**Background**
A sports broadcaster flies a camera over stadiums on four cables, paid out by winches on the ground. It needs the flying part: a light camera dolly that hangs where the cables meet and carries a stabilised, remotely aimed camera. The crowd sits below, and operators often change camera.

**Goals**
- Carry a camera and lens of up to 16 kg, with runs to 6 m/s at 4.5 m/s².
- Keep the camera's support plumb while the plane of the cables leans up to 55° in any direction near the edges of the field.
- Pan endlessly, tilt ±130° and roll ±50°, each at 300°/s or more.
- Run four hours between charges at an average load of 49 W.
- Weigh no more than 25 kg with the standard 3.7 kg camera and lens.
- On an emergency stop, cut the aiming drives but keep the picture.

**Constraints**
- Each flying cable is 3 mm aramid and pulls up to 1,200 N. Two carry optical fibre, which must not be crushed; picture and control travel on it.
- The standard camera body is 134 × 76 × 102 mm, with 3/8-16 threads underneath. With lens and hood it is 272 mm long; the hood is 102 × 92 mm. Lens accessories use 15 mm rods at 60 mm centres.
- Hanging still, the dolly fits within 950 mm of height and 600 × 600 mm in plan, cables excluded.
- It works outdoors in rain, from -10 to 40 °C.
- The hanging head, and anything swapped between matches, needs a second hold.
- Volume is 12 a year. The cost aim is 20,000 euros each, without camera and lens.
- The maker is a small precision machine shop. It has no budget for moulds or dies, and one fitter assembles and balances each dolly.

---

**What a run across the field does**

1. **Load cases.** With the dolly accelerating upwards, the payload weighs 16 × (9.81 + 4.5) = 229 N. The cradle adds about 3.2 kg, so the tilt axis carries 275 N. A run-up lasts 6 / 4.5 = 1.3 s. Each cable anchor takes 1,200 N.

**Staying plumb under leaning cables**

2. **A passive gimbal.** A rigid frame would lean the head by 55°, more than the ±50° of roll that the brief asks for. Motors could level it, but cost money and power. I use a 160 mm square cross, a ring and a hub on two free axes, with four sealed 698 bearings and a viscous damper on each axis. Cross, ring and hub are 7075. The cross swings ±65° about one axis. The column swings only ±35° about the other: with the column's rubber buffer, a 55° window would reach 52 mm from centre, and the ring's pin posts start at 46 mm. That shortfall must go: ring and cross have to widen by at least 6 mm a side, more for sway. Leaning 55° towards a corner, the wider cross drops its anchor by another 6 × √2 × sin 55° = 7 mm, so a taller adapter must hang the head lower to keep the pan shoulder clear.

3. **A counterweighted column.** A head simply hung 359 mm below the gimbal swings with a period near 2π√(0.359/9.81) = 1.2 s. A 1.3 s run would throw it towards twice its 25° rest angle, past the stop. Instead, a housing on top carries two stacks of seven steel plates, 6.9 kg in all. The mass centre then lies an estimated 12 mm below the gimbal, and the swing is slow.

4. **The column.** It is 25.4 mm 6061 tube with a 3.175 mm wall. Leaning 35° with the acceleration adding, 23 kg of head gives 23 × 9.3 × 0.359 = 77 N m. At the pinned section of 840 mm³ that is 92 MPa, against a yield near 240 MPa. The hole's notch, fatigue and the weights added below are still to be worked out.

**Holding a cable without crushing its fibre**

5. **Drum anchors.** A clamp able to hold 1,200 N would squeeze the fibre. Three turns on a 45 mm drum leave 180 to 390 N for friction of 0.10 to 0.06. A potted sleeve bears that remainder against a notch. The cable's line runs through the hinge, so its pull doesn't turn the anchor about it.

**Aiming 16 kg with small motors**

6. **Direct drive and balance.** Gears would allow smaller motors but add backlash. Balance makes them unnecessary: the tilt motor's rated 0.65 N m holds 275 N placed 2.4 mm off axis. Three slides, each with 10 mm of travel either way, set that balance: camera fore and aft, base up and down, fork sideways. Pan and roll use 60 mm motors (1.0 N m rated, 3.2 peak), tilt a 50 mm one (2.2 peak).

7. **Pan offset.** The tilt axis sits 40 mm ahead of pan, so that the arm and roll barrel behind balance the standard camera. The full payload hangs 12.3 kg more there, so a run asks 12.3 × 4.5 × 0.040 = 2.2 N m of pan with the column plumb. That is over rated and under peak, for 1.3 s; a column leaning 35° can ask 12.3 × 9.3 × 0.040 = 4.6 N m, over peak. The full payload needs a counterweight behind the roll barrel, about 270 mm from the pan axis, of 12.3 × 40 / 270 = 1.8 kg, with a second hold of its own, and a test.

8. **Arm and fork.** At any tilt and roll, the hood's corner stays within about 176 mm of the point where those axes cross. That point lies 191 mm below the pan cap, so the hood passes beneath. It can't pass the fork cap, 152 mm behind the axis, so hard polyurethane stops end tilt at 145°. Arm and fork are bent 31.75 mm tube, far less cutting than solid arms. The arm carries 275 N at 244 mm, plus the fork: about 70 N m at its foot, or 38 MPa. The bond there, 22 mm deep, has yet to be calculated and proof-loaded warm.

9. **Bearings.** Roll is worst: 300 N × 209 / 41 mm puts 1.5 kN on the rear 6804 and 1.8 kN on the front 6904. Against usual static ratings the safety is about 1.6 and 2. A 0.01 mm press fit in aluminium would vanish with 25 K of warming (37 mm × 12 × 10⁻⁶ × 25 = 0.011 mm), so the front outer rings are bonded.

**Power and picture through the moving joints**

10. **Supply.** Two 98 Wh packs in series give 28.8 V and stand beside the camera. Looms carry power and CAN through the hollow shafts, with a thin coax for video. A capsule slip ring makes pan endless. The feed to the fibre converter leaves ahead of the stop switch, so a stop cuts only the drives. Fibre tails loop from two anchors to sealed sockets under the top housing.

**Making twelve a year**

A casting tool at, say, 5,000 euros would add over 400 euros to each dolly in the first year, for one housing. So:

- Cross, ring, hub, barrels, cheeks and base: milled from stock. Both tilt barrels are alike.
- Shafts, pins, nuts and rotor hubs: turned 303 stainless. One driven shaft serves pan, roll and tilt.
- Socket, adapter, floor, caps and fork clamp: turned 6061.
- Anchor cheeks, deck, braces and lens support: laser-cut flat, then drilled in jigs.
- Weights: laser-cut steel, zinc-plated; only the top ones are tapped.
- Top cover: 3003 sheet spun over a simple mandrel.
- Battery bays: printed ASA, which stands sunlight.
- Bought: motors, bearings, seals, dampers, slip ring, converter, packs, rods and screws.

**Putting it together and servicing it**

1. Clamp the hub on the column; add the ring with its pins, bearings and damper, then the cross with its own, then the anchors.
2. Build the top housing on its socket and fit it to the column.
3. Bond arm and fork into their barrels. Screw each cheek to its tilt shaft before the shaft goes in.
4. Fit motors, bearings and driver boards from the cap ends. Clamp the fork to the roll shaft, fit base and deck to the cheeks, plug in the looms, then close the caps.
5. Slide in the camera, fit its catch and lock screws, then the lens support and the lens. Latch and strap the packs.
6. Plug and bolt the head under the column, fit the lanyard, balance, and close the cover.

For service the head unplugs at the column's lower end, and the fibres unplug with the cover on.

**Check against the brief**

- Payload and acceleration: missed together. The top housing has no room for more weights, so with 16 kg the column is estimated to reach its stop above 3.4 m/s². With heavy cameras only, the top must carry (12.3 + 1.8) × 359 / 420 = 12 kg more, as round plates across both stacks, 420 mm above the gimbal, with a second hold. For these the housing must grow by about 45 of the 83 mm left; their load on gimbal and cables has to be worked out. The standard camera should swing about 19° at 4.5 m/s²; to be tested.
- 55° of cable lean: met about one axis in steady flight (65°), with only 10° left for sway, so a hard run at the field's edge can reach the stop: 55 + 19 = 74° needs a still wider cross and a slimmer cross buffer; missed about the other (35°).
- Aiming range: met for the standard camera, with endless pan, tilt ±145° and roll ±60°. With every slide at its worst end, the hood's clearance is estimated below 1 mm, so the arm must drop further.
- Speed: met at 360°/s with the standard camera, where the larger motors' back-voltage is only 6.28 × 0.54 = 3.4 V; with the full payload, to be tested.
- Running time: met only with new, warm packs, 196 Wh / 49 W = 4.0 h, and with no reserve; at -10 °C, where cells give less, missed by an amount to be tested. The packs need more cells, at least a row of four in each, in bays longer towards the rear. That shifts the balance by about 40 kg mm, or 11 mm of the standard camera's travel, so a counterweight must go ahead of the tilt axis. Packs and counterweight add about 0.9 kg, which would drop the mass centre from 12 to (21.5 × 12 + 0.9 × 359) / 22.4 = 26 mm below the gimbal. Hanging 40 mm ahead of pan, they would also lean the resting column by 3.5°, or about 8° with the mass centre back at 12 mm, so 0.9 × 40 / 270 = 0.13 kg must go behind the roll barrel, with the standard camera too. Against all of these the top must carry (0.9 + 0.13) × 359 / 400 = 0.9 kg more: another 6 mm of plate on each stack, for which the housing must grow by 6 mm more.
- Mass: met as drawn, at an estimated 21.5 kg of the 25 kg; the larger packs and their weights make it 21.5 + 0.9 + 0.13 + 0.9 = 23.4 kg, with the other changes still to be added up.
- Size: met as drawn, 857 mm high (867 mm with the base at its lowest) and about 515 mm across the anchors; to be checked again with the taller housing and adapter, the longer arm and the wider cross.
- Camera threads and rods: met, with two 3/8-16 screws and 15 mm rods at 60 mm centres.
- Cable pull and fibre: to be tested by proof load, with the fibres' loss measured, as the drum's first turn still presses the cable with 1,200 / 24 = 50 N/mm.
- Rain and temperature: seals, drains and bonded bearings are provided; to be tested. The camera and lens still need a rain cover.
- Second hold: a lanyard backs the head, a sprung catch the camera, the support's screw the lens, straps the packs. Whether the lanyard's 2 mm rope and M4 screws survive the drop through its slack isn't shown; the shock must be calculated. Joints below the lanyard's adapter have no second rope: missed. A steel rope must run from a collar turning on the taller adapter, below the lanyard, down the outside of the arm, then through the fork and the motorless tilt barrel to the cradle, slack enough for roll and tilt. To be tested.
- Emergency stop: to be tested.
- Volume: no moulds or dies needed; the shop's and the fitter's hours for 12 a year have to be added up.
- Cost: not costed; parts and hours must be priced against the 20,000 euros before release. The passive gimbal, bent tubes, shared shafts and stock-cut parts serve it.

Other weak spots:

- A tilt stop hit at full speed has little energy to spare, so heavier cameras must slow near the ends. An emergency stop that cut the drives at once would take away the torque that slows them, so the control board must first brake all three axes, and a timer must open the stop switch 0.5 s after the stop message; as drawn, it opens at once. With the full payload, an estimated 0.16 kg m² about the tilt axis, tilt needs 0.16 × 6.28 / 2.2 = 0.46 s to stop from 360°/s. That is too close for an estimate: the timer must be set from measured stops. Should the supply itself fail, only the tilt stop is left: a test must show what speed it survives with the full payload.
- With the cross leaning 57°, the pan shoulder can touch a lower anchor once the column swings past 24°; the taller adapter must clear this too.
- The fork clamp's grip under full payload needs a test, though a dowel in the tube's slot backs it.
- A camera can be balanced only if its mass centre comes within the slides' 10 mm either way, and must fit between the battery bays, 86 mm apart. The broadcaster must be asked for the heavier cameras' sizes and mass centres; bays, slides and arm may have to change for them.

I haven't yet drawn these changes into the model that follows. The second rope, the wider gimbal with its slimmer cross buffer, the taller adapter and housing, the added top weights, the pan and tilt counterweights, the larger packs, the longer arm, the rain cover and the stop timer hold up its release.

design.py (build123d, millimetres) builds the pieces and their assembly, and ends with product, the parts list, where each made piece names the folder of its shop programs. Its other words: bodies: what moves as one, the first standing still; joins: how the copies of a body hold; joints: a tree, each at 0 in the pose drawn; stops: copies that meet at the end of a range; cables: drawn only; order: each copy with the way it comes from, and how far; show: about six seconds of the product at work; stands: false if it is held, hung or bolted down; mounted: what a wall, door or bench holds; part_of: the larger machine; yearly: how many are made in a year; spec: the ratings, loads, sizes and flows of such a product; drives: what moves each axis; tools: tool points with their payload. Part 1 of 4:

FILE: design.py
"""Light dolly of a four-cable stadium camera: cable cross, passive gimbal, counterweighted column and three-axis head."""
import functools
import math
from typing import NamedTuple

from build123d import *


X, Y, Z = Vector(1, 0, 0), Vector(0, 1, 0), Vector(0, 0, 1)
SIDES = (1, -1)
LOW = (Align.CENTER, Align.CENTER, Align.MIN)

# ---- Pose in flight
GIMBAL_HEIGHT = 453
GIMBAL_HEADING, CROSS_TILT, HEAD_HEADING = -13, 57, -51
ANCHOR_POSES = [(-1, -1, -98, 17), (-1, 1, 129, -6), (1, -1, -63, 39), (1, 1, 87, 26)]  # corner x, corner y, swivel, hinge

# ---- Ratings: N on each flying cable, kg, m/s2
CABLE_PULL, PAYLOAD, ACCELERATION = 1200, 16, 4.5

# ---- Shop standards
PITCH = {2.5: 0.45, 3: 0.5, 4: 0.7, 5: 0.8, 6: 1, 8: 1.25, 12: 1.5}
CLEARANCE = {2.5: 2.9, 3: 3.4, 4: 4.5, 5: 5.5, 6: 6.6}
COUNTERBORE = {3: 6.2, 4: 7.5, 5: 9.2}
SINK_HEAD = 2.24  # ISO 10642 head, in screw diameters
DRILL_POINT = 0.3  # length of a 118 degree point, in diameters
LEAD_IN, EDGE_BREAK, PRESS = 0.5, 0.3, 0.01
SHEET, PLATE = 3.04, 9.53

# ---- Cable cross
FRAME_OUT, FRAME_IN, FRAME_T, FRAME_CORNER = 80, 68, 12, 20
LUG_AT, LUG_R = 74, 10
PIN_D, PIN_HOLE, PIN_GRIP = 7.98, 8.03, 20  # shoulder screw 8 x 20
BUSH_D, BUSH_L = 10, 12
EYE_R, SWIVEL_REACH, SWIVEL_THROAT, SWIVEL_SHOULDER = 10, 26, 13, 15
ANCHOR_GAP = PIN_GRIP - 2 * SHEET
CABLE_D, CABLE_TURNS, CABLE_SHOWN = 3, 3, 420
DRUM_D, DRUM_BORE, DRUM_PILOT, DRUM_SCREW_R = 45, 30.5, 32.8, 19.6
DRUM_AT = (100, (DRUM_D + CABLE_D) / 2)  # the cable's line runs through the hinge
ANCHOR_EYE_R, SHANK_END = 27, 66
CLAMP_AT, CLAMP_LENGTH, CLAMP_FOOT, CLAMP_TOP, CABLE_GROOVE = 51, 42, -8.5, 3.6, 3.3  # between the cheeks; the cable lies loose in its groove
SLEEVE_D, SLEEVE_L, SLEEVE_NOTCH = 8, 16, 16.2  # the cable's potted stop sleeve bears on the wall of a notch in the block
CLAMP_TIES = [(CLAMP_AT + s * 17, -5) for s in SIDES]
CLAMP_SCREWS = [(CLAMP_AT + s * 11.5, s * 4.1) for s in SIDES]
TAIL_D, TAIL_BEND_R = 3, 30

# ---- Gimbal
PIVOT_BORE, PIVOT_OD, PIVOT_W, PIVOT_COLLAR = 8, 19, 6, 11  # four sealed 698 bearings
PIVOT_SEAT, PIVOT_JOURNAL = PIVOT_OD - PRESS, PIVOT_BORE + PRESS / 2  # N7 and k5
BOSS_W, BOSS_TOP, RETAINER_T, RETAINER_SCREW = 36, 12.5, 1.52, 13.5
RING_R, RING_TOP, RING_BOTTOM, RING_RIM = 64, -10, -16, 8
HUB_HALF, HUB_BACK, HUB_FRONT, HUB_H, HUB_SCREW_AT, SLIT = 22, -18, 24, 24, 18, 1.6
RING_SLOT_X, RING_SLOT_Y = 25, 31.5
RING_BOSS_OUT = HUB_HALF + PIVOT_COLLAR + PIVOT_W
RING_POST_OUT, RING_POST_L, RING_POST_W, RING_POST_TOP = FRAME_OUT - PIVOT_W - PIVOT_COLLAR, 17, 18, 8
GIMBAL_A_SWING, GIMBAL_B_SWING, SWIVEL_SWING, HINGE_SWING = 65, 35, 67, 95
DAMPER_D, DAMPER_BODY, DAMPER_H, DAMPER_ROTOR, DAMPER_DISC = 47, 42.8, 10.3, 10, (38, 4, 6)  # one viscous disc damper on each axis
DAMPER_EAR, DAMPER_EAR_R, DAMPER_EAR_T, DAMPER_KEY_L = 28, 4.5, 1.6, 18
LANYARD_D, LANYARD_AT, LANYARD_EYE_T, LANYARD_EYE_L = 2, 28, 1.5, 17

# ---- Column; heights are from the gimbal centre
COLUMN_D, COLUMN_WALL, COLUMN_FIT, COLUMN_BOTTOM, COLUMN_TOP = 25.4, 3.175, 25.45, -74, 318
COLUMN_BUFFER_D, COLUMN_BUFFER_L, CROSS_BUFFER_D, CROSS_BUFFER_L, BUFFER_GRIP = 33, 32, 46, 19, 1
ADAPTER_TOP, ADAPTER_NECK, ADAPTER_FLATS, ADAPTER_D, ADAPTER_T, ADAPTER_BOLT = -45, 36, 33, 56, 7, -52
ADAPTER_SLIT_L = 20
SOCKET_BOTTOM, SOCKET_D, SOCKET_NECK, SOCKET_FLATS, SOCKET_BOLT = 238, 46, 38, 42, 274
SOCKET_PILOT, SOCKET_WAY, SOCKET_SCREW_R, SOCKET_CLAMP, SOCKET_SLIT_L = 21, 16, 14.5, (17.5, 247), 24
SAW_D = 63
BRACE_FOOT, BRACE_REACH = 8, 54
STRAP_AT, STRAP_W = 190, 16

# ---- Top housing
TOP, HOUSING_D, HOUSING_H, COVER_T, COVER_CORNER, COVER_CROWN = 404, 240, 56, 1.52, 8, 2
FLOOR_AT = TOP - HOUSING_H
FLOOR_D, FLOOR_T, FLOOR_RIM_H, FLOOR_RIM_IN, FLOOR_SEAL_AT, FLOOR_SEAL_D = 236.4, 6, 14, 216, 10, 232
COVER_CORD, FLOOR_GROOVE = 3.5, (FLOOR_SEAL_AT - 2, FLOOR_SEAL_AT + 2)
RIM_SCREWS, RIM_SCREW_AT, THUMB_NOTCH_D, THUMB_NOTCH_DEPTH = 6, 4, 19.05, 3
WEIGHT_R, WEIGHT_CHORD, WEIGHT_T, WEIGHT_COUNT, WEIGHT_STUDS = 107.5, 39, 6.35, 7, (45, 72)
CONVERTER_AT, CONVERTER_SIZE = -60, (70, 76, 28)
POWER_BOARD_AT, POWER_BOARD_SIZE, POWER_BOARD_SCREWS = 50, (48, 68), (19.5, 29.5)
POWER_SOCKETS = [(-17, 0), (-17, -17)]  # bus and converter, facing -x
FIBRE_SOCKETS, FIBRE_SOCKET_IN, FIBRE_PLUG_OUT = [(92, s * 13) for s in SIDES], 12, 26
BOARD_T, BOARD_SPACER = 1.6, 6

# ---- Axis barrels; z runs from the output face to the cap
BARREL_L, BARREL_WALL, LARGE, SMALL = 73.5, 2.5, 66, 56
STATOR_D, AIR_GAP_D = {LARGE: 60, SMALL: 50}, {LARGE: 38, SMALL: 32}
BEARING_BORE, BEARING_OD, BEARING_W, INNER_SHOULDER, OUTER_SHOULDER = 20, 32, 7, 23.5, 28.5  # 6804, at the rear
FRONT_OD, FRONT_W = 37, 9  # 6904, at the front
FRONT_SEAT = FRONT_OD + 0.03  # its outer ring is bonded with retaining compound, so that it locates the shaft in a warm barrel too
SEAL_BORE, SEAL_OD, SEAL_W = 24, 32, 4  # lip seal G 24 x 32 x 4
RAIN_BOSS_D, RAIN_STEP = 48, 2  # under the pan flange's rim the face steps down, so that rain drips clear of the gap
FRONT_BEARING, STACK_AT, STACK_L, END_TURN = 4.5, 17.5, 25, 3.5
PLATE_AT, PLATE_T, WAVE_T, PLATE_SCREW_AT, NOTCH_W, NOTCH_R = 46.5, 10, 1, 50.5, 11, 19
FLANGE_D, FLANGE_T, FLANGE_GAP, PILOT_D, PILOT_H, SHAFT_BORE, SHAFT_END = 54, 6, 1, 30, 2, 13, 61.1
FLANGE_FACE = -FLANGE_GAP - FLANGE_T
FLANGE_SCREWS = [(a * 20, b * 11) for a in SIDES for b in SIDES]
DOWEL_AT, DOWEL_D, DOWEL_OUT, DOWEL_SEAT = (22, 0), 5, 4.5, 4.98
PILOT_RECESS, LINER_L, BUSH_GRIP = PILOT_H + 1.1, 6, 1.4  # the recess traps the flange of the cable's liner or seal
ROLL_SWING, TILT_SWING, STOP_W, STOP_DEPTH, STOP_SPARE = 60, 145, 6, 3, 14.5
STOP_ARCS = {LARGE: (0, ROLL_SWING + STOP_SPARE), SMALL: (-90, TILT_SWING + STOP_SPARE)}  # middle and half angle
KEY_W, KEY_L, KEY_AT, KEY_SEAT, ROTOR_BORE = 2, 12, 29.5, 1.2, 25
NUT_AT, NUT_L, ENCODER_AT, ENCODER_BORE, ENCODER_W = PLATE_AT + BEARING_W, 5.5, 57, 23, 4
ENCODER_CHIP_R = 17.5  # just outside the ring, where its field is 71 mT radially and 42 mT tangentially
CLIP_SHAFT, CLIP_GROOVE, CLIP_OD, CLIP_T, CLIP_PLAY = 18, 17, 21, 0.7, 0.1  # spiral retaining ring behind the nut
IDLER_FLOAT, IDLER_END = 0.5, 15
DRIVER_D, DRIVER_T, DRIVER_SCREW_R, CAP_STANDOFF = 46, 2, 19.5, 10
SHAFT_SOCKET, TUBE_SOCKET, MOTOR_SOCKET, SOCKET_MOUTH = (-11.9, -0.4), (-1.3, 12.4), (0, -10.6), 4.2  # on the driver board, all facing its slot
DRIVER_AT = PLATE_AT + PLATE_T + BOARD_SPACER
CAP_AT, CAP_T, CAP_SEAL_AT, DRAIN_D, DRAIN_R = DRIVER_AT + DRIVER_T + CAP_STANDOFF, 2.5, 71.3, 2, 26.5
STUB_AT, STUB_D, STUB_BLEND, STUB_FLOOR, SOCKET_DEPTH, STUB_WAY, STUB_WAY_AT = 44, 38, 5, 6, 22, 12, 53
WAY_BUSH_L = 8

# ---- Head links
PAN_FACE, HEAD_AXIS = -91, -359  # the arm drops far enough for the hood to pass under the pan barrel at any roll
TUBE_D, TUBE_WALL, TUBE_FIT, TUBE_SCREW = 31.75, 3.175, 32.35, 12  # the bond takes up the bends' scatter, on a jig that lines up the barrels
ARM_BACK, ARM_BEND_R, ARM_BEND, ARM_STRAIGHTS = 204, 150, 52, (33, 28)
SHOULDER_SECTIONS = [(12, 47.5, 52, 42, 0), (42, 48, 49, 42, 2), (70, 50, 46, 43, 8), (96, 54.5, 43, 43, 20)]  # out, down, width, height, slope
SHOULDER_END = 40
SHOULDER_WAY_SLOPE, SHOULDER_WAY_AT = 11, 50.5  # cable way
SHOULDER_SPOT_D, SHOULDER_SPOT_AT = 14.3, 86  # spot face in the socket's floor, square to the cable way, for its drill to start on
TILT_AHEAD, FORK_HALF, FORK_BEND_R = 40, 151.5, 66
SADDLE_T, FORK_CAP_T, CLAMP_GAP, FORK_CAP_TAPER, FORK_CAP_TOP = 21, 19.5, 0.5, 12.5, 36  # the taper lets the hood pass at full tilt
FORK_COUNTERBORE = 8  # DIN 974-1, for M4
BALANCE_TRAVEL = 10  # each way, on all three slides: camera plate fore and aft, base up and down, fork sideways
ROLL_TRIM = -4  # where the fork is set in its saddle for this camera
ROLL_FACE = ARM_BACK - STUB_AT
FORK_BACK = TILT_AHEAD + ROLL_FACE + FLANGE_FACE - SADDLE_T
TILT_FACE = FORK_HALF - CAP_AT - CAP_T
FORK_Y, FORK_END = TILT_FACE + STUB_AT, SMALL / 2 + STUB_FLOOR

# ---- Cradle; x forward from the tilt axis, y to the camera's left
CHEEK_T, CHEEK_BOTTOM = 8, -74
CHEEK_OUT = TILT_FACE + FLANGE_FACE
BASE_L, BASE_HALF, BASE_TOP, BASE_BOTTOM = 60, CHEEK_OUT - CHEEK_T, -42, -66
BASE_SCREWS, BASE_LEAD, WASHER_T = [(s * 13, -54) for s in SIDES], 1, 1
GUIDE_PINS, GUIDE_OUT, GUIDE_W, GUIDE_DEPTH = (-48, -60), 3, 5.05, 3.5  # two dowels keep the base square as it slides on each cheek
DOVETAIL_W, DOVETAIL_H, DOVETAIL_ANGLE, LOCK_SCREW, LOCK_SINK = 36, 8, 60, 9, 6
DOVETAIL_NOSE, DOVETAIL_NOSE_L, DOVETAIL_RAMP = 22, 12, 3  # the plate's lead-in
CATCH_Y, CATCH_PIN, CATCH_OUT, CATCH_SLOT = 10, 4, 2.5, (4.5, 3)  # a sprung pin runs in a closed slot of the plate
ROD_D, ROD_Y, ROD_Z, ROD_FRONT, ROD_BACK, ROD_SCREW = 15, 30, -55.5, 143, -37, 18  # 15 mm support rods at 60 mm centres
DECK_SCREWS = [(a * 24, b * 15) for a in SIDES for b in SIDES]
DECK_AT = BASE_BOTTOM - SHEET
CAMERA_BACK, CAMERA_FRONT, CAMERA_W, CAMERA_BOTTOM, CAMERA_TOP, OPTICAL_AXIS = -112, 22, 76, -38, 64, 14
CAMERA_SCREWS, CAMERA_THREAD, CAMERA_PITCH = (-30, -64), 9.525, 1.588  # 3/8-16 UNC tripod thread
CAMERA_PLATE_X, CAMERA_PLATE_W, CAMERA_PLATE_LIP = (-80, 26), 50, 3.5
LENS_RINGS = {"iris": (46, 9, 66), "zoom": (58, 18, 69), "focus": (84, 33, 75)}  # start, width, diameter
LENS_CORE, LENS_NOSE, LENS_NOSE_D, LENS_FRONT, LENS_FOOT, BAYONET_D = 60, 119, 80, 140, -31, 42  # B4 mount
HOOD_FRONT, HOOD_W, HOOD_H, HOOD_CORNER = 160, 102, 92, 17
SUPPORT_AT, SUPPORT_BOSS, SUPPORT_ARCH, SUPPORT_TOP = 127, 12, -51, LENS_FOOT - 1
POST_AT, POST_D, POST_SEAT, POST_TOP = (-22, 50), 12.7, 4, 120
RAIL_X, RAIL_W, RAIL_T, RAIL_SPACER, RAIL_SCREWS = (-107, -8), 36, 6.35, 12, (-90, -46)
RAIL_TOP, TOP_CLAMP_W = CAMERA_TOP + RAIL_SPACER + RAIL_T, 23
BATTERY_SIZE, BATTERY_AT, BATTERY_LEAD = (40, 40, 138), (-56, 65.5), 3  # eight 18650 cells; the packs' tops stand clear of the cheeks, to be gripped
BATTERY_KEY_AT, BATTERY_KEY_W, BATTERY_KEY_DEPTH = 6, 4, 2  # the pack goes in one way only
BAY_WALL, BAY_PLAY, BAY_FLOOR, BAY_H, BAY_PAD, BAY_SCREW, BAY_MOUTH, CONTACT_SIZE = 2.4, 0.3, 6, 104, 4.5, 15.5, 1.6, (18, 12)
BAY_GUTTER, BAY_PLINTH, BAY_DRAIN, BAY_DRAIN_AT = 3, (24, 18), (8, 4), 13  # the contact stands above a gutter that drains at both ends
PACK_STRAP_AT, PACK_STRAP_W, PACK_STRAP_T = -11, 12, 1.5
LATCH_T, LATCH_W, LATCH_R, LATCH_HOOK, LATCH_LEAD, LATCH_FOLD, LATCH_SCREWS = 0.76, 24, 3.1, 7.5, 14, 130, (74, 86)
BOX_AT, BOX_SIZE, BOX_ROOM, BOX_FLOOR = 61, (58, 85, 24.2), (52, 70), 5
GASKET_T, GASKET_GAP, THERMAL_PAD, THERMAL_PAD_AT = 1, 0.8, (16, 16, 7), (12.5, -16.5)
BOX_SCREWS = [(BOX_AT + a * 22, b * 38.5) for a in SIDES for b in SIDES]
CONTROL_BOARD_SIZE, CONTROL_BOARD_SCREWS = (48, 66), (19.5, 28.5)
PORT_SOCKET_X, MIC_SOCKET_Y, DECK_SOCKETS, SWITCH_SOCKET = -6, 11, [(-4.5, 24.5), (-4.5, -25.5)], (12.5, 19)  # on the control board
PACK_SOCKET_Y, PACK_LEADS_APART = -6.5, 8  # both packs' leads end in one plug
LOOM_D, COAX_D, GROMMET_LIP = 3.6, 1.8, 1.5
GROMMET_HOLE, DECK_GROMMETS, BOX_GROMMETS, BOX_PORT_Z, SWITCH_Z = 7, [(52, s * 11) for s in SIDES], (-13, 0, 13), 19, 19.5
STAY_TOP, STAY_BOTTOM, STAY_W, STAY_SLOT = (23, -27), (78, -83), 10, 15
MIC_D, MIC_AT, MIC_X, MIC_CLIP_L, MIC_CLIP_R, MIC_CLIP_SCREW = 20, (63, -80), (34, 100), 18, 14, 4
PLUGS, SOCKET_OUT = [(-16, 38), (-16, 20)], 6  # video and power, on the camera's back


# ---- Holes
class Drilling(NamedTuple):
    """A drilled hole: its mouth, its way in, and what follows the drill."""

    at: Vector
    along: Vector
    d: float
    depth: float
    tap: float = 0
    tap_depth: float = 0
    sink: float = 0
    bore: float = 0
    bore_depth: float = 0
    reamed: bool = False


def plain(at, along, d, depth, bore=0, bore_depth=0):
    return Drilling(Vector(at), Vector(along), d, depth, bore=bore, bore_depth=bore_depth)


def clear(at, along, size, depth, head=0):
    """Clearance for a screw; head: the depth of its counterbore."""
    return plain(at, along, CLEARANCE[size], depth, COUNTERBORE[size] if head else 0, head)


def sunk(at, along, size, depth):
    return clear(at, along, size, depth)._replace(sink=SINK_HEAD * size)


def tapped(at, along, size, depth, through=False):
    pitch = PITCH[size]
    return Drilling(Vector(at), Vector(along), size - pitch, depth + (0 if through else 3 * pitch), size, depth)


def reamed(at, along, d, depth):
    return Drilling(Vector(at), Vector(along), d, depth, reamed=True)


def section(points, plane=Plane.XZ):
    """A closed outline; a third number chamfers that corner."""
    with BuildSketch(plane) as sketch:
        Polygon(*chamfered(points), align=None)
    return sketch.sketch


def chamfered(points):
    corners = []
    for before, point, after in zip([points[-1], *points], points, [*points[1:], points[0]]):
        here = Vector(point[:2])
        ends = [here + (Vector(other[:2]) - here).normalized() * point[2] for other in (before, after)] if point[2:] else [here]
        corners += [(end.X, end.Y) for end in ends]
    return corners


def drill(holes):
    for hole in holes:
        r = hole.d / 2
        wall = [(r, hole.depth), (0, hole.depth + DRILL_POINT * hole.d), (0, 0)]
        if hole.tap:
            wall = [(hole.tap / 2, 0), (hole.tap / 2, hole.tap_depth), *[(r, hole.tap_depth)] * (hole.tap_depth < hole.depth), *wall]
        elif hole.sink:
            wall = [(hole.sink / 2, 0), (r, hole.sink / 2 - r), *wall]
        elif hole.bore:
            wall = [(hole.bore / 2, 0), (hole.bore / 2, hole.bore_depth), (r, hole.bore_depth), *wall]
        else:
            wall = [(r, 0), *wall]
        frame = Plane(hole.at, z_dir=hole.along)
        revolve(section(wall, Plane(hole.at, frame.x_dir, -frame.y_dir)), Axis(hole.at, hole.along), mode=Mode.SUBTRACT)


def break_edge(d, at, out):
    """Chamfers the round rim, d across, of the face that looks along out."""
    r, past = d / 2, 1
    revolve(section([(r - EDGE_BREAK, 0), (r + past, 0), (r + past, -EDGE_BREAK - past)], Plane(at, Y, Y.cross(out))), Axis(at, out), mode=Mode.SUBTRACT)


def polar(r, angle, z=0):
    return Vector(r * math.cos(math.radians(angle)), r * math.sin(math.radians(angle)), z)


def corners(x, y):
    return [(a * x, b * y) for a in SIDES for b in SIDES]


def ring(bore, outside, start, end):
    return [(bore / 2, start), (outside / 2, start), (outside / 2, end), (bore / 2, end)]


def near(vertices, *points):
    return [min(vertices, key=lambda v: (Vector(v) - Vector(p)).length) for p in points]


# ---- Cable cross
def retainer_holes(face, inward):
    across = Z.cross(inward)
    return [tapped(face + across * s * RETAINER_SCREW, inward, 3, 8) for s in SIDES]


FRAME_HOLES = [
    *[reamed((x, y, FRAME_T / 2), -Z, BUSH_D, FRAME_T) for x, y in corners(LUG_AT, LUG_AT)],
    reamed(Y * FRAME_OUT, -Y, PIVOT_SEAT, 2 * FRAME_OUT),
    *[hole for s in SIDES for hole in retainer_holes(Y * s * FRAME_OUT, Y * -s)],
    *[plain((s * DAMPER_EAR, -FRAME_OUT, 0), Y, CLEARANCE[4], 2) for s in SIDES],  # room for the tips of the damper's screws
    tapped((LANYARD_AT, FRAME_OUT, 0), -Y, 4, FRAME_OUT - FRAME_IN, through=True),
]


def make_cross_frame():
    with BuildPart() as frame:
        with BuildSketch() as plan:
            Rectangle(2 * FRAME_OUT, 2 * FRAME_OUT)
            with Locations(*corners(LUG_AT, LUG_AT)):
                Circle(LUG_R)
            fillet([v for v in plan.vertices() if min(abs(abs(c) - FRAME_OUT) for c in (v.X, v.Y)) < 0.01], 8)
            RectangleRounded(2 * FRAME_IN, 2 * FRAME_IN, FRAME_CORNER, mode=Mode.SUBTRACT)
        extrude(amount=FRAME_T / 2, both=True)
        with GridLocations(0, FRAME_OUT + FRAME_IN, 1, 2):
            Box(BOSS_W, FRAME_OUT - FRAME_IN, 2 * BOSS_TOP)
        drill(FRAME_HOLES)
    return frame.part


SWIVEL_TONGUE = ANCHOR_GAP - 0.2
SWIVEL_HOLES = [reamed(Z * EYE_R, -Z, PIN_HOLE, PIN_GRIP), reamed((SWIVEL_REACH, SWIVEL_TONGUE / 2, 0), -Y, BUSH_D, SWIVEL_TONGUE)]


def make_swivel_arm():
    with BuildPart() as arm:
        with BuildSketch(Plane.XZ):
            with Locations((SWIVEL_REACH, 0)):
                Circle(EYE_R)
                Rectangle(SWIVEL_REACH + EYE_R, PIN_GRIP, align=(Align.MAX, Align.CENTER))
            with Locations((SWIVEL_THROAT, 0)):
                RectangleRounded(4 * EYE_R, FRAME_T + 0.2, 3.5, align=(Align.MAX, Align.CENTER), mode=Mode.SUBTRACT)
        extrude(amount=EYE_R, both=True)
        with BuildSketch():
            Circle(EYE_R)
            Rectangle(SWIVEL_SHOULDER, 2 * EYE_R, align=(Align.MIN, Align.CENTER))
            Rectangle(SWIVEL_REACH + 2 * EYE_R, SWIVEL_TONGUE, align=(Align.MIN, Align.CENTER))
        extrude(amount=PIN_GRIP, both=True, mode=Mode.INTERSECT)
        drill(SWIVEL_HOLES)
    return arm.part


DRUM_SCREWS = [polar(DRUM_SCREW_R, 45 + 90 * k) for k in range(4)]
ANCHOR_CHEEK_HOLES = [
    reamed(Z * SHEET, -Z, PIN_HOLE, SHEET),
    *[clear(Vector(*DRUM_AT, SHEET) + at, -Z, 3, SHEET) for at in DRUM_SCREWS],
    *[clear((*at, SHEET), -Z, 3, SHEET) for at in CLAMP_TIES],
]


def make_anchor_cheek():
    heel = Vector(SHANK_END, -EYE_R)
    reach = Vector(DRUM_AT) - heel
    rise = math.degrees(math.atan2(reach.Y, reach.X) - math.asin(ANCHOR_EYE_R / reach.length))
    with BuildPart() as cheek:
        with BuildSketch() as outline:
            Polygon((0, -EYE_R), heel, Vector(DRUM_AT) + polar(ANCHOR_EYE_R, rise - 90), (DRUM_AT[0], EYE_R), (0, EYE_R), align=None)
            Circle(EYE_R)
            with Locations(DRUM_AT):
                Circle(ANCHOR_EYE_R)
            fillet(near(outline.vertices(), heel, (DRUM_AT[0] - ANCHOR_EYE_R, EYE_R)), 22)
            with Locations(DRUM_AT):
                Circle(DRUM_PILOT / 2 + 0.1, mode=Mode.SUBTRACT)
            with Locations((19, 0), (74, 5)):
                Circle(4.5, mode=Mode.SUBTRACT)
        extrude(amount=SHEET)
        drill(ANCHOR_CHEEK_HOLES)
    return cheek.part


DRUM_PROFILE = [
    (DRUM_BORE / 2, -SHEET, 0.3), (DRUM_PILOT / 2, -SHEET, 0.3), (DRUM_PILOT / 2, 0), (DRUM_D / 2, 0, 0.3),
    (DRUM_D / 2, ANCHOR_GAP, 0.3), (DRUM_PILOT / 2, ANCHOR_GAP), (DRUM_PILOT / 2, ANCHOR_GAP + SHEET, 0.3), (DRUM_BORE / 2, ANCHOR_GAP + SHEET, 0.3),
]
DRUM_HOLES = [tapped(at + Z * ANCHOR_GAP, -Z, 3, ANCHOR_GAP, through=True) for at in DRUM_SCREWS]


def make_anchor_drum():
    with BuildPart() as drum:
        revolve(section(DRUM_PROFILE), Axis.Z)
        drill(DRUM_HOLES)
    return drum.part


CLAMP_BLOCK_HOLES = [
    *[tapped((x, y, CLAMP_TOP), -Z, 3, CLAMP_TOP - CLAMP_FOOT, through=True) for x, y in CLAMP_SCREWS],
    *[tapped((x, ANCHOR_GAP / 2, z), -Y, 3, ANCHOR_GAP, through=True) for x, z in CLAMP_TIES],
]


def make_clamp_block():
    with BuildPart() as block:
        with Locations((CLAMP_AT, 0, CLAMP_FOOT)):
            Box(CLAMP_LENGTH, ANCHOR_GAP, CLAMP_TOP - CLAMP_FOOT, align=LOW)
        with Locations((CLAMP_AT, 0, 0)):
            Box(SLEEVE_NOTCH, 2 * ANCHOR_GAP, SLEEVE_D, mode=Mode.SUBTRACT)
        with Locations((CLAMP_AT, 0, -CABLE_GROOVE / 2)):
            Box(CLAMP_LENGTH, CABLE_GROOVE, SLEEVE_D, align=LOW, mode=Mode.SUBTRACT)
        drill(CLAMP_BLOCK_HOLES)
    return block.part


CLAMP_CAP_HOLES = [clear((x, y, SHEET), -Z, 3, SHEET) for x, y in CLAMP_SCREWS]


def make_clamp_cap():
    """It is drawn down on the stop sleeve, and stays clear of the block."""
    with BuildPart() as cap:
        with BuildSketch():
            with Locations((CLAMP_AT, 0)):
                RectangleRounded(CLAMP_LENGTH - 10, ANCHOR_GAP - 0.4, 2)
        extrude(amount=SHEET)
        drill(CLAMP_CAP_HOLES)
    return cap.part


# ---- Gimbal
RING_HOLES = [
    reamed(X * RING_BOSS_OUT, -X, PIVOT_SEAT, 2 * RING_BOSS_OUT),
    *[hole for s in SIDES for hole in retainer_holes(X * s * RING_BOSS_OUT, X * -s)],
    *[tapped(Y * s * RING_POST_OUT, Y * -s, 8, RING_POST_L, through=True) for s in SIDES],
]


def make_gimbal_ring():
    boss_length = RING_BOSS_OUT - RING_SLOT_X
    with BuildSketch() as windows:
        Circle(RING_R - RING_RIM)
        Rectangle(2 * RING_BOSS_OUT, 2 * RING_R, mode=Mode.SUBTRACT)
        fillet([v for v in windows.vertices() if abs(v.Y) > 1], 5)
    with BuildPart() as gimbal:
        with BuildSketch(Plane.XY.offset(RING_BOTTOM)):
            Circle(RING_R)
            add(windows.sketch, mode=Mode.SUBTRACT)
            RectangleRounded(2 * RING_SLOT_X, 2 * RING_SLOT_Y, 6, mode=Mode.SUBTRACT)
        extrude(amount=RING_TOP - RING_BOTTOM)
        with Locations(*[(s * (RING_SLOT_X + boss_length / 2), 0, RING_TOP) for s in SIDES]):
            Box(boss_length, BOSS_W, BOSS_TOP - RING_TOP, align=LOW)
        with Locations(*[(0, s * (RING_POST_OUT - RING_POST_L / 2), RING_TOP) for s in SIDES]):
            Box(RING_POST_W, RING_POST_L, RING_POST_TOP - RING_TOP, align=LOW)
        drill(RING_HOLES)
    return gimbal.part


HUB_HOLES = [
    *[tapped(X * s * HUB_HALF, X * -s, 8, HUB_HALF - COLUMN_FIT / 2 + 1, through=True) for s in SIDES],
    *[clear((HUB_HALF, HUB_SCREW_AT, s * 6), -X, 4, HUB_HALF, head=HUB_HALF - 12) for s in SIDES],
    *[tapped((-SLIT / 2, HUB_SCREW_AT, s * 6), -X, 4, 9) for s in SIDES],
]


def make_gimbal_hub():
    with BuildPart() as hub:
        with BuildSketch():
            with Locations((0, (HUB_FRONT + HUB_BACK) / 2)):
                RectangleRounded(2 * HUB_HALF, HUB_FRONT - HUB_BACK, 2)
            Circle(COLUMN_FIT / 2, mode=Mode.SUBTRACT)
            Rectangle(SLIT, HUB_FRONT, align=(Align.CENTER, Align.MIN), mode=Mode.SUBTRACT)
        extrude(amount=HUB_H / 2, both=True)
        drill(HUB_HOLES)
    return hub.part


PIVOT_END, PIVOT_THREAD, PIVOT_HEX, PIVOT_RELIEF, PIVOT_COLLAR_D = PIVOT_COLLAR + PIVOT_W, (-9, -2), 5, 6.3, 14
PIVOT_PROFILE = [
    (0, -12), (2, -12, 0.3), (2, PIVOT_THREAD[0]), (4, PIVOT_THREAD[0], 0.8), (4, PIVOT_THREAD[1]), (PIVOT_RELIEF / 2, PIVOT_THREAD[1]), (PIVOT_RELIEF / 2, 0),
    (PIVOT_COLLAR_D / 2, 0, 0.3), (PIVOT_COLLAR_D / 2, PIVOT_COLLAR - 1, 0.3), (5, PIVOT_COLLAR - 1), (5, PIVOT_COLLAR),
    (PIVOT_JOURNAL / 2, PIVOT_COLLAR), (PIVOT_JOURNAL / 2, PIVOT_END, LEAD_IN), (0, PIVOT_END),
]
PIVOT_SOCKET = plain(Z * PIVOT_END, -Z, PIVOT_HEX, 6.5)


def make_pivot_pin():
    """Its dog point pins the column in the hub."""
    with BuildPart() as pin:
        revolve(section(PIVOT_PROFILE), Axis.Z)
        drill([PIVOT_SOCKET])
        with BuildSketch(Plane.XY.offset(PIVOT_END)):
            RegularPolygon(PIVOT_HEX / 2 + 0.03, 6, major_radius=False)
        extrude(amount=-PIVOT_HEX, mode=Mode.SUBTRACT)
    return pin.part


def make_bearing_retainer():
    with BuildPart() as retainer:
        with BuildSketch():
            RectangleRounded(BOSS_W - 0.5, 2 * BOSS_TOP - 2, 9)
            Circle(7, mode=Mode.SUBTRACT)
            with GridLocations(2 * RETAINER_SCREW, 0, 2, 1):
                Circle(CLEARANCE[3] / 2, mode=Mode.SUBTRACT)
        extrude(amount=RETAINER_T)
    return retainer.part


DAMPER_PLATE_HOLES = [*[sunk((s * RETAINER_SCREW, 0, SHEET), -Z, 3, SHEET) for s in SIDES], *[tapped((s * DAMPER_EAR, 0, SHEET), -Z, 4, SHEET, through=True) for s in SIDES]]


def make_damper_plate():
    """Retains a pivot's bearing and carries the damper over it."""
    with BuildPart() as plate:
        with BuildSketch():
            RectangleRounded(2 * DAMPER_EAR + 12, -2 * RING_TOP - 0.5, 9)
            Circle(7, mode=Mode.SUBTRACT)
        extrude(amount=SHEET)
        drill(DAMPER_PLATE_HOLES)
    return plate.part


# ---- Column
COLUMN_HOLES = [
    plain(X * COLUMN_D / 2, -X, 4.2, COLUMN_D),
    *[plain((0, COLUMN_D / 2, z), -Y, 5.1, COLUMN_D) for z in (ADAPTER_BOLT, SOCKET_BOLT)],
]


def make_column():
    with BuildPart() as column:
        revolve(section(ring(COLUMN_D - 2 * COLUMN_WALL, COLUMN_D, COLUMN_BOTTOM, COLUMN_TOP)), Axis.Z)
        drill(COLUMN_HOLES)
    return column.part


def make_ring(bore, outside, length, start=0):
    with BuildPart() as part:
        revolve(section(ring(bore, outside, start, start + length)), Axis.Z)
    return part.part


def make_column_buffer():
    """Stops the column's swing in the ring."""
    return make_ring(COLUMN_D - BUFFER_GRIP, COLUMN_BUFFER_D, COLUMN_BUFFER_L)


def make_cross_buffer():
    """Stops the cross at either end of its tilt."""
    return make_ring(ADAPTER_NECK - BUFFER_GRIP, CROSS_BUFFER_D, CROSS_BUFFER_L)


ADAPTER_AT = PAN_FACE - FLANGE_FACE
SLIP_FLANGE_D, SLIP_FLANGE_T, SLIP_SEAL_GAP = 24, 2, 1.6  # an O-ring presses the slip ring's flange on the shaft
ADAPTER_L, ADAPTER_RECESS = ADAPTER_TOP - ADAPTER_AT, PILOT_H + SLIP_FLANGE_T + SLIP_SEAL_GAP
ADAPTER_PROFILE = [
    (PILOT_D / 2 + 0.025, 0, LEAD_IN), (ADAPTER_D / 2, 0, LEAD_IN), (ADAPTER_D / 2, ADAPTER_T, LEAD_IN), (ADAPTER_NECK / 2, ADAPTER_T),
    (ADAPTER_NECK / 2, ADAPTER_L, LEAD_IN), (COLUMN_FIT / 2, ADAPTER_L, LEAD_IN), (COLUMN_FIT / 2, COLUMN_BOTTOM - ADAPTER_AT),
    (SHAFT_BORE / 2, COLUMN_BOTTOM - ADAPTER_AT), (SHAFT_BORE / 2, ADAPTER_RECESS), (SLIP_FLANGE_D / 2 + 0.2, ADAPTER_RECESS),
    (SLIP_FLANGE_D / 2 + 0.2, PILOT_H + 0.2), (PILOT_D / 2 + 0.025, PILOT_H + 0.2),
]
ADAPTER_HOLES = [
    *[clear((*at, ADAPTER_T), -Z, 4, ADAPTER_T, head=4) for at in FLANGE_SCREWS],
    reamed((*DOWEL_AT, 0), Z, DOWEL_D + 0.03, ADAPTER_T),
    tapped((0, ADAPTER_D / 2, ADAPTER_T / 2), -Y, 4, 9.5),
    plain((0, ADAPTER_FLATS / 2, ADAPTER_BOLT - ADAPTER_AT), -Y, 5.1, ADAPTER_FLATS),
]


def make_head_adapter():
    """The cross bolt pins the column and draws the slit neck tight on it."""
    with BuildPart() as adapter:
        revolve(section(ADAPTER_PROFILE), Axis.Z)
        with Locations(*[(0, s * (ADAPTER_FLATS + 10) / 2, ADAPTER_T + CROSS_BUFFER_L) for s in SIDES]):
            Box(ADAPTER_NECK, 10, ADAPTER_L, align=LOW, mode=Mode.SUBTRACT)
        with Locations((0, 0, ADAPTER_L - ADAPTER_SLIT_L)):
            Box(ADAPTER_D, SLIT, ADAPTER_SLIT_L, align=LOW, mode=Mode.SUBTRACT)
        drill(ADAPTER_HOLES)
    return adapter.part


SOCKET_L, SOCKET_SEAT, SOCKET_FLAT_FROM = FLOOR_AT - SOCKET_BOTTOM, COLUMN_TOP - SOCKET_BOTTOM, SOCKET_BOLT - SOCKET_BOTTOM - 8
SOCKET_PROFILE = [
    (COLUMN_FIT / 2, 0, LEAD_IN), (SOCKET_D / 2, 0, 1), (SOCKET_D / 2, SOCKET_SEAT + 2, 3), (SOCKET_NECK / 2, SOCKET_SEAT + 2),
    (SOCKET_NECK / 2, SOCKET_L, LEAD_IN), (SOCKET_PILOT / 2 - 0.03, SOCKET_L), (SOCKET_PILOT / 2 - 0.03, SOCKET_L + 4, LEAD_IN),
    (SOCKET_WAY / 2, SOCKET_L + 4, LEAD_IN), (SOCKET_WAY / 2, SOCKET_SEAT), (COLUMN_FIT / 2, SOCKET_SEAT),
]
SOCKET_SCREWS = [polar(SOCKET_SCREW_R, 45 + 90 * k) for k in range(4)]
SOCKET_PINCH = Vector(SOCKET_CLAMP[0], 0, SOCKET_CLAMP[1] - SOCKET_BOTTOM)
SOCKET_HOLES = [
    *[tapped(at + Z * SOCKET_L, -Z, 4, 10) for at in SOCKET_SCREWS],
    plain((0, SOCKET_FLATS / 2, SOCKET_BOLT - SOCKET_BOTTOM), -Y, 5.1, SOCKET_FLATS),
    clear(SOCKET_PINCH + Y * 19, -Y, 4, 19, head=12),
    tapped(SOCKET_PINCH - Y * SLIT / 2, -Y, 4, 17, through=True),
]
SAW_AT = (COLUMN_FIT / 2 + SAW_D / 2 - 6, SOCKET_SLIT_L - 16)  # the slitting saw's last place, x and z


def make_column_socket():
    with BuildPart() as socket:
        revolve(section(SOCKET_PROFILE), Axis.Z)
        with Locations(*[(0, s * (SOCKET_FLATS + 10) / 2, SOCKET_FLAT_FROM) for s in SIDES]):
            Box(SOCKET_D, 10, SOCKET_L, align=LOW, mode=Mode.SUBTRACT)
        with BuildSketch(Plane.XZ):
            with Locations(SAW_AT):
                Circle(SAW_D / 2)
                Rectangle(SAW_D, SAW_D, align=(Align.CENTER, Align.MAX))
        extrude(amount=SLIT / 2, both=True, mode=Mode.SUBTRACT)
        drill(SOCKET_HOLES)
    return socket.part


BRACE_OUT = SOCKET_FLATS / 2 + BRACE_FOOT
BRACE_HOLES = [clear((BRACE_OUT, SOCKET_BOLT - SOCKET_BOTTOM, PLATE / 2), -X, 5, BRACE_FOOT), tapped((BRACE_REACH, SOCKET_L, PLATE / 2), -Y, 4, 8)]


def make_brace():
    foot, inner = SOCKET_FLAT_FROM + 0.5, SOCKET_FLATS / 2
    with BuildPart() as brace:
        with BuildSketch() as outline:
            Polygon(
                (inner, foot), (BRACE_OUT, foot), (BRACE_OUT, foot + 16), (BRACE_REACH + 6, SOCKET_L - 9),
                (BRACE_REACH + 6, SOCKET_L), (BRACE_REACH - 6, SOCKET_L), (BRACE_REACH - 6, SOCKET_L - 11), (inner, foot + 21), align=None,
            )
            fillet(outline.vertices().filter_by_position(Axis.Y, foot + 1, SOCKET_L - 1), 6)
        extrude(amount=PLATE)
        drill(BRACE_HOLES)
    return brace.part


# ---- Top housing
FLOOR_PROFILE = [
    (SOCKET_PILOT / 2, 0, LEAD_IN), (FLOOR_D / 2, 0, LEAD_IN), (FLOOR_D / 2, FLOOR_GROOVE[0]), (FLOOR_SEAL_D / 2, FLOOR_GROOVE[0]),
    (FLOOR_SEAL_D / 2, FLOOR_GROOVE[1]), (FLOOR_D / 2, FLOOR_GROOVE[1]), (FLOOR_D / 2, FLOOR_RIM_H, 0.8),
    (FLOOR_RIM_IN / 2, FLOOR_RIM_H, LEAD_IN), (FLOOR_RIM_IN / 2, FLOOR_T), (SOCKET_PILOT / 2, FLOOR_T),
]
RIM_WAYS = [polar(1, 360 * (k + 0.5) / RIM_SCREWS + 30) for k in range(RIM_SCREWS)]
CONVERTER_SCREWS = corners(CONVERTER_SIZE[0] / 2 - 8, CONVERTER_SIZE[1] / 2 - 8)
FLOOR_SOCKET_HOLES = [clear(at + Z * FLOOR_T, -Z, 4, FLOOR_T) for at in SOCKET_SCREWS]
FLOOR_BRACE_HOLES = [sunk((0, s * BRACE_REACH, FLOOR_T), -Z, 4, FLOOR_T) for s in SIDES]
FLOOR_STUD_HOLES = [sunk((*at, 0), Z, 6, FLOOR_T) for at in corners(*WEIGHT_STUDS)]
FLOOR_CONVERTER_HOLES = [sunk((CONVERTER_AT + x, y, 0), Z, 3, FLOOR_T) for x, y in CONVERTER_SCREWS]
FLOOR_BOARD_HOLES = [tapped((POWER_BOARD_AT + x, y, FLOOR_T), -Z, 2.5, FLOOR_T, through=True) for x, y in corners(*POWER_BOARD_SCREWS)]
FLOOR_FIBRE_HOLES = [tapped((*at, 0), Z, 12, FLOOR_T, through=True) for at in FIBRE_SOCKETS]
FLOOR_RIM_HOLES = [tapped(way * FLOOR_D / 2 + Z * RIM_SCREW_AT, -way, 3, 6) for way in RIM_WAYS]
FLOOR_HOLES = FLOOR_SOCKET_HOLES + FLOOR_BRACE_HOLES + FLOOR_STUD_HOLES + FLOOR_CONVERTER_HOLES + FLOOR_BOARD_HOLES + FLOOR_FIBRE_HOLES + FLOOR_RIM_HOLES
THUMB_NOTCHES = [polar(FLOOR_D / 2 + 2, 360 * (k + 0.5) / RIM_SCREWS) for k in range(RIM_SCREWS)]


def make_housing_floor():
    """The notches bare the cover's edge, for thumbs or a lever."""
    with BuildPart() as floor:
        revolve(section(FLOOR_PROFILE), Axis.Z)
        with Locations(*THUMB_NOTCHES):
            Cylinder(THUMB_NOTCH_D / 2, THUMB_NOTCH_DEPTH, align=LOW, mode=Mode.SUBTRACT)
            Cone(THUMB_NOTCH_D / 2 + EDGE_BREAK, THUMB_NOTCH_D / 2, EDGE_BREAK, align=LOW, mode=Mode.SUBTRACT)
        drill(FLOOR_HOLES)
    return floor.part


COVER_HOLES = [clear(way * HOUSING_D / 2 + Z * RIM_SCREW_AT, -way, 3, COVER_T + 0.1) for way in RIM_WAYS]


def cover_section(inset):
    """Half the section of the cover's outside, or of the room that lies inset from it."""
    r, top = HOUSING_D / 2 - inset, HOUSING_H - inset
    with BuildSketch(Plane.XZ) as half:
        Polygon((0, 0), (r, 0), (r, top - COVER_CROWN), (HOUSING_D / 6, top), (0, top), align=None)
        fillet(near(half.vertices(), (r, top)), COVER_CORNER - inset)
    return half.sketch


def make_top_cover():
    with BuildPart() as cover:
        revolve(cover_section(0), Axis.Z)
        revolve(cover_section(COVER_T), Axis.Z, mode=Mode.SUBTRACT)
        chamfer(cover.edges().group_by(Axis.Z)[0], EDGE_BREAK)
        drill(COVER_HOLES)
    return cover.part


WEIGHT_HOLES = [clear((s * WEIGHT_STUDS[0], WEIGHT_STUDS[1], WEIGHT_T), -Z, 6, WEIGHT_T) for s in SIDES]
TOP_WEIGHT_HOLES = [tapped(hole.at, -Z, 6, WEIGHT_T, through=True) for hole in WEIGHT_HOLES]


def make_weight(holes):
    """The two stacks nearly balance the head: the mass centre is trimmed to hang about 10 under the gimbal."""
    with BuildPart() as weight:
        with BuildSketch() as outline:
            Circle(WEIGHT_R)
            split(bisect_by=Plane((0, WEIGHT_CHORD, 0), z_dir=Y))
            fillet(outline.vertices(), 4)
        extrude(amount=WEIGHT_T)
        drill(holes)
    return weight.part


def make_trim_weight():
    return make_weight(WEIGHT_HOLES)


def make_top_weight():
    """It is the nut of its stack."""
    return make_weight(TOP_WEIGHT_HOLES)


def make_board(size, screws):
    with BuildPart() as board:
        with BuildSketch():
            RectangleRounded(*size, 4)
            with Locations(*corners(*screws)):
                Circle(1.35, mode=Mode.SUBTRACT)
        extrude(amount=BOARD_T)
    return board.part


def make_power_board():
    return make_board(POWER_BOARD_SIZE, POWER_BOARD_SCREWS)


def make_control_board():
    return make_board(CONTROL_BOARD_SIZE, CONTROL_BOARD_SCREWS)


# ---- Axis barrels: pan and roll are the large size, both tilt barrels the small one
def barrel_bores(d):
    """Diameter and floor of each bore from the open end: plate, stator, end turns, front bearing, seal."""
    return [(d - 2 * BARREL_WALL, PLATE_AT), (STATOR_D[d] + 0.06, STACK_AT), (STATOR_D[d] - 2, FRONT_BEARING + FRONT_W), (FRONT_SEAT, FRONT_BEARING), (SEAL_OD, 0)]


def barrel_room(d):
    points, top = [(0, 0), (0, BARREL_L)], BARREL_L
    for bore, floor in barrel_bores(d):
        points += [(bore / 2 + LEAD_IN, top), (bore / 2, top - LEAD_IN)] if top == BARREL_L or floor == FRONT_BEARING else [(bore / 2, top)]
        points += [(bore / 2, top := floor)]
    return section([*points[:-1], (SEAL_OD / 2, LEAD_IN), (SEAL_OD / 2 + LEAD_IN, 0)])


def plate_screw_holes(d):
    return [sunk((0, s * d / 2, PLATE_SCREW_AT), Y * -s, 2.5, BARREL_WALL + 0.2) for s in SIDES]


def tube_screw_holes(mouth, way, outside=STUB_D):
    return [sunk(mouth - way * TUBE_SCREW + Y * s * outside / 2, Y * -s, 3, (outside - TUBE_FIT) / 2 + 0.3) for s in SIDES]


def stub_mouth(d):
    return Vector(d / 2 + STUB_FLOOR + SOCKET_DEPTH, 0, STUB_AT)


def stub_way(d):
    return plain((d / 2 + STUB_FLOOR, 0, STUB_WAY_AT), -X, STUB_WAY, STUB_FLOOR + BARREL_WALL + 2)


def socket_room(mouth, way):
    """The bonded seat of a tube's end, with its lead-in."""
    r = TUBE_FIT / 2
    return section([(0, 0), (r + LEAD_IN, 0), (r, -LEAD_IN), (r, -SOCKET_DEPTH), (0, -SOCKET_DEPTH)], Plane(mouth, Y, Y.cross(way)))


def root_edges(part, d):
    return [e for e in part.edges().filter_by(GeomType.BSPLINE) if all(abs(math.hypot((e @ t).X, (e @ t).Y) - d / 2) < 0.01 for t in (0, 0.3, 0.7))]


def barrel_skin(d):
    with BuildPart() as skin:
        Cylinder(d / 2, BARREL_L, rotation=(0, 0, 180), align=LOW)
        with BuildSketch(Plane(stub_mouth(d), Y, X)):
            Circle(STUB_D / 2)
        extrude(amount=-stub_mouth(d).X)
        fillet(root_edges(skin, d), STUB_BLEND)
        chamfer(skin.edges().group_by(Axis.X)[-1], 1.5)
    return skin.part


def barrel_holes(d):
    return [*plate_screw_holes(d), *tube_screw_holes(stub_mouth(d), X), stub_way(d)]


def stop_pads(d):
    middle, half = STOP_ARCS[d]
    return [polar(DOWEL_AT[0], middle + s * half) for s in SIDES]


def make_barrel(d):
    """The flange's dowel runs in the groove of the output face, between two hard polyurethane pads."""
    middle, half = STOP_ARCS[d]
    with BuildPart() as barrel:
        add(barrel_skin(d))
        revolve(barrel_room(d), Axis.Z, mode=Mode.SUBTRACT)
        break_edge(d, (0, 0, 0), -Z)
        break_edge(d, Z * BARREL_L, Z)
        with BuildSketch():
            with BuildLine(mode=Mode.PRIVATE):
                track = CenterArc((0, 0), DOWEL_AT[0], middle - half, 2 * half)
            SlotArc(track, STOP_W)
        extrude(amount=STOP_DEPTH, mode=Mode.SUBTRACT)
        revolve(socket_room(stub_mouth(d), X), Axis(stub_mouth(d), X), mode=Mode.SUBTRACT)
        drill(barrel_holes(d))
    return barrel.part


def make_roll_housing():
    return make_barrel(LARGE)


def make_tilt_housing():
    return make_barrel(SMALL)


# The arm, in the pan barrel's frame: x out to the rear, z down.
ARM_WAY = Vector(math.sin(math.radians(ARM_BEND)), 0, math.cos(math.radians(ARM_BEND)))
ARM_FOOT = Vector(ARM_BACK, 0, PAN_FACE - HEAD_AXIS - LARGE / 2 - STUB_FLOOR)
ARM_TANGENT = ARM_BEND_R * math.tan(math.radians(ARM_BEND / 2))
ARM_CORNER = ARM_FOOT - Z * (ARM_TANGENT + ARM_STRAIGHTS[1])
ARM_START = ARM_CORNER - ARM_WAY * (ARM_TANGENT + ARM_STRAIGHTS[0])
SHOULDER_MOUTH = ARM_START + ARM_WAY * SOCKET_DEPTH
SHOULDER_DOWN = Vector(math.cos(math.radians(SHOULDER_WAY_SLOPE)), 0, math.sin(math.radians(SHOULDER_WAY_SLOPE)))
SHOULDER_INLET = Vector(LARGE / 2 - 5, 0, SHOULDER_WAY_AT)

SHOULDER_SPOT = SHOULDER_INLET + SHOULDER_DOWN * SHOULDER_SPOT_AT
SHOULDER_HOLE = plain(SHOULDER_SPOT, -SHOULDER_DOWN, STUB_WAY, SHOULDER_SPOT_AT)
PAN_HOUSING_HOLES = [*plate_screw_holes(LARGE), *tube_screw_holes(SHOULDER_MOUTH, ARM_WAY, SHOULDER_END + 0.6), SHOULDER_HOLE]


def pan_skin():
    slope = 90 - ARM_BEND
    ends = [(at.X, at.Z, size, size, slope) for at, size in ((ARM_START, SHOULDER_END + 1), (SHOULDER_MOUTH, SHOULDER_END))]
    with BuildPart() as skin:
        Cylinder(LARGE / 2, BARREL_L, rotation=(0, 0, 180), align=LOW)
        for out, down, width, height, angle in SHOULDER_SECTIONS + ends:
            way = Vector(math.cos(math.radians(angle)), 0, math.sin(math.radians(angle)))
            with BuildSketch(Plane((out, 0, down), way.cross(Y), way)):
                Ellipse(height / 2, width / 2 + 0.01)
        loft()
        fillet(root_edges(skin, LARGE), STUB_BLEND)
    return skin.part


def make_pan_housing():
    with BuildPart() as housing:
        add(pan_skin())
        revolve(barrel_room(LARGE), Axis.Z, mode=Mode.SUBTRACT)
        revolve(section(ring(RAIN_BOSS_D, LARGE + 2, 0, RAIN_STEP)), Axis.Z, mode=Mode.SUBTRACT)
        revolve(socket_room(SHOULDER_MOUTH, ARM_WAY), Axis(SHOULDER_MOUTH, ARM_WAY), mode=Mode.SUBTRACT)
        with Locations(Plane(SHOULDER_SPOT, Y, SHOULDER_DOWN)):
            Cylinder(SHOULDER_SPOT_D / 2, SOCKET_DEPTH, align=LOW, mode=Mode.SUBTRACT)
        break_edge(RAIN_BOSS_D, (0, 0, 0), -Z)
        break_edge(LARGE, Z * RAIN_STEP, -Z)
        break_edge(LARGE, Z * BARREL_L, Z)
        break_edge(SHOULDER_END, SHOULDER_MOUTH, ARM_WAY)
        drill(PAN_HOUSING_HOLES)
    return housing.part


def tube_end_holes(end, inward, across):
    return [tapped(end + inward * (SOCKET_DEPTH - TUBE_SCREW) + across * s * TUBE_D / 2, across * -s, 3, TUBE_WALL + 0.3, through=True) for s in SIDES]


ARM_HOLES = tube_end_holes(ARM_START, ARM_WAY, Y) + tube_end_holes(ARM_FOOT, -Z, Y)
FORK_CORNERS = [Vector(-FORK_END, FORK_Y), Vector(-FORK_BACK, FORK_Y), Vector(-FORK_BACK, -FORK_Y), Vector(-FORK_END, -FORK_Y)]
FORK_HOLES = [*tube_end_holes(FORK_CORNERS[0], -X, Z), *tube_end_holes(FORK_CORNERS[-1], -X, Z)]
FORK_DOWEL_SLOT, FORK_WAY = ((2 * BALANCE_TRAVEL + width, width) for width in (DOWEL_D + 0.1, SHAFT_BORE + 0.5))


def make_tube(points, radius, holes):
    with BuildPart() as tube:
        with BuildLine() as path:
            FilletPolyline(*points, radius=radius)
        with BuildSketch(Plane(points[0], z_dir=points[1] - points[0])):
            Circle(TUBE_D / 2)
            Circle(TUBE_D / 2 - TUBE_WALL, mode=Mode.SUBTRACT)
        sweep(path=path.wire())
        drill(holes)
    return tube.part


def make_arm_tube():
    return make_tube([ARM_START, ARM_CORNER, ARM_FOOT], ARM_BEND_R, ARM_HOLES)


def make_fork_tube():
    """It slides sideways in its clamp to balance the roll axis; the cap's dowel runs in the front slot, the cables' liner in the rear one."""
    with BuildPart() as fork:
        add(make_tube(FORK_CORNERS, FORK_BEND_R, FORK_HOLES))
        for slot, reach in ((FORK_DOWEL_SLOT, TUBE_D), (FORK_WAY, -TUBE_D)):
            with BuildSketch(Plane.YZ.offset(-FORK_BACK)):
                SlotOverall(*slot)
            extrude(amount=reach, mode=Mode.SUBTRACT)
    return fork.part


SADDLE_FACE, FORK_CAP_FACE = SADDLE_T - CLAMP_GAP, FORK_CAP_T - CLAMP_GAP
SADDLE_PROFILE = [
    (PILOT_D / 2 + 0.025, 0, LEAD_IN), (FLANGE_D / 2, 0, LEAD_IN), (FLANGE_D / 2, SADDLE_FACE, LEAD_IN), (SHAFT_BORE / 2, SADDLE_FACE),
    (SHAFT_BORE / 2, PILOT_RECESS), (PILOT_D / 2 + 0.025, PILOT_RECESS),
]
SADDLE_HOLES = [*[clear((*at, SADDLE_FACE), -Z, 4, SADDLE_FACE) for at in FLANGE_SCREWS], reamed((*DOWEL_AT, 0), Z, DOWEL_D + 0.03, 7)]
FORK_CAP_PROFILE = [(0, 0), (FORK_CAP_TOP / 2, 0), (FLANGE_D / 2, FORK_CAP_TAPER), (FLANGE_D / 2, FORK_CAP_FACE, LEAD_IN), (0, FORK_CAP_FACE)]
FORK_CAP_HOLES = [*[clear((*at, 0), Z, 4, FORK_CAP_FACE, head=FORK_CAP_T - 8)._replace(bore=FORK_COUNTERBORE) for at in FLANGE_SCREWS], reamed((0, 0, 0), Z, DOWEL_SEAT, 5)]


def make_tube_clamp(profile, centre, holes):
    with BuildPart() as half:
        revolve(section(profile), Axis.Z)
        with Locations((0, 0, centre)):
            Cylinder(TUBE_D / 2, 2 * FLANGE_D, rotation=(90, 0, 0), mode=Mode.SUBTRACT)
        drill(holes)
    return half.part


def make_fork_saddle():
    return make_tube_clamp(SADDLE_PROFILE, SADDLE_T, SADDLE_HOLES)


def make_fork_cap():
    return make_tube_clamp(FORK_CAP_PROFILE, FORK_CAP_T, FORK_CAP_HOLES)


SHAFT_START, NUT_END, SHAFT_NUT_PITCH, SHAFT_RELIEF_D = FLANGE_FACE - PILOT_H, NUT_AT + NUT_L, 1, 18.5
SHAFT_RELIEF, SHAFT_THREAD = (NUT_AT - 1, NUT_AT + 0.6), (NUT_AT + 0.6, NUT_END - 0.1)
CLIP_AT = (NUT_END + CLIP_PLAY, NUT_END + 2 * CLIP_PLAY + CLIP_T)


def flange_profile(shoulder):
    """The output end of a shaft, up to the seal's land."""
    return [
        (SHAFT_BORE / 2, SHAFT_START, LEAD_IN), (PILOT_D / 2, SHAFT_START, LEAD_IN), (PILOT_D / 2, FLANGE_FACE), (FLANGE_D / 2, FLANGE_FACE, LEAD_IN),
        (FLANGE_D / 2, -FLANGE_GAP, LEAD_IN), (SEAL_BORE / 2, -FLANGE_GAP), (SEAL_BORE / 2, shoulder, 0.7),
    ]


SHAFT_PROFILE = [
    *flange_profile(FRONT_BEARING), (BEARING_BORE / 2, FRONT_BEARING),
    (BEARING_BORE / 2, SHAFT_RELIEF[0]), (SHAFT_RELIEF_D / 2, SHAFT_RELIEF[0]), (SHAFT_RELIEF_D / 2, SHAFT_RELIEF[1]), (BEARING_BORE / 2, SHAFT_THREAD[0]),
    (BEARING_BORE / 2, SHAFT_THREAD[1], 0.6), (CLIP_SHAFT / 2, SHAFT_THREAD[1]),
    (CLIP_SHAFT / 2, CLIP_AT[0]), (CLIP_GROOVE / 2, CLIP_AT[0]), (CLIP_GROOVE / 2, CLIP_AT[1]), (CLIP_SHAFT / 2, CLIP_AT[1]),
    (CLIP_SHAFT / 2, SHAFT_END, 0.2), (SHAFT_BORE / 2, SHAFT_END, LEAD_IN),
]
IDLER_PROFILE = [
    *flange_profile(FRONT_BEARING - IDLER_FLOAT), (BEARING_BORE / 2 - 0.005, FRONT_BEARING - IDLER_FLOAT),
    (BEARING_BORE / 2 - 0.005, IDLER_END, 1), (SHAFT_BORE / 2, IDLER_END, LEAD_IN),
]
KEYWAY_START = KEY_AT - KEY_L / 2
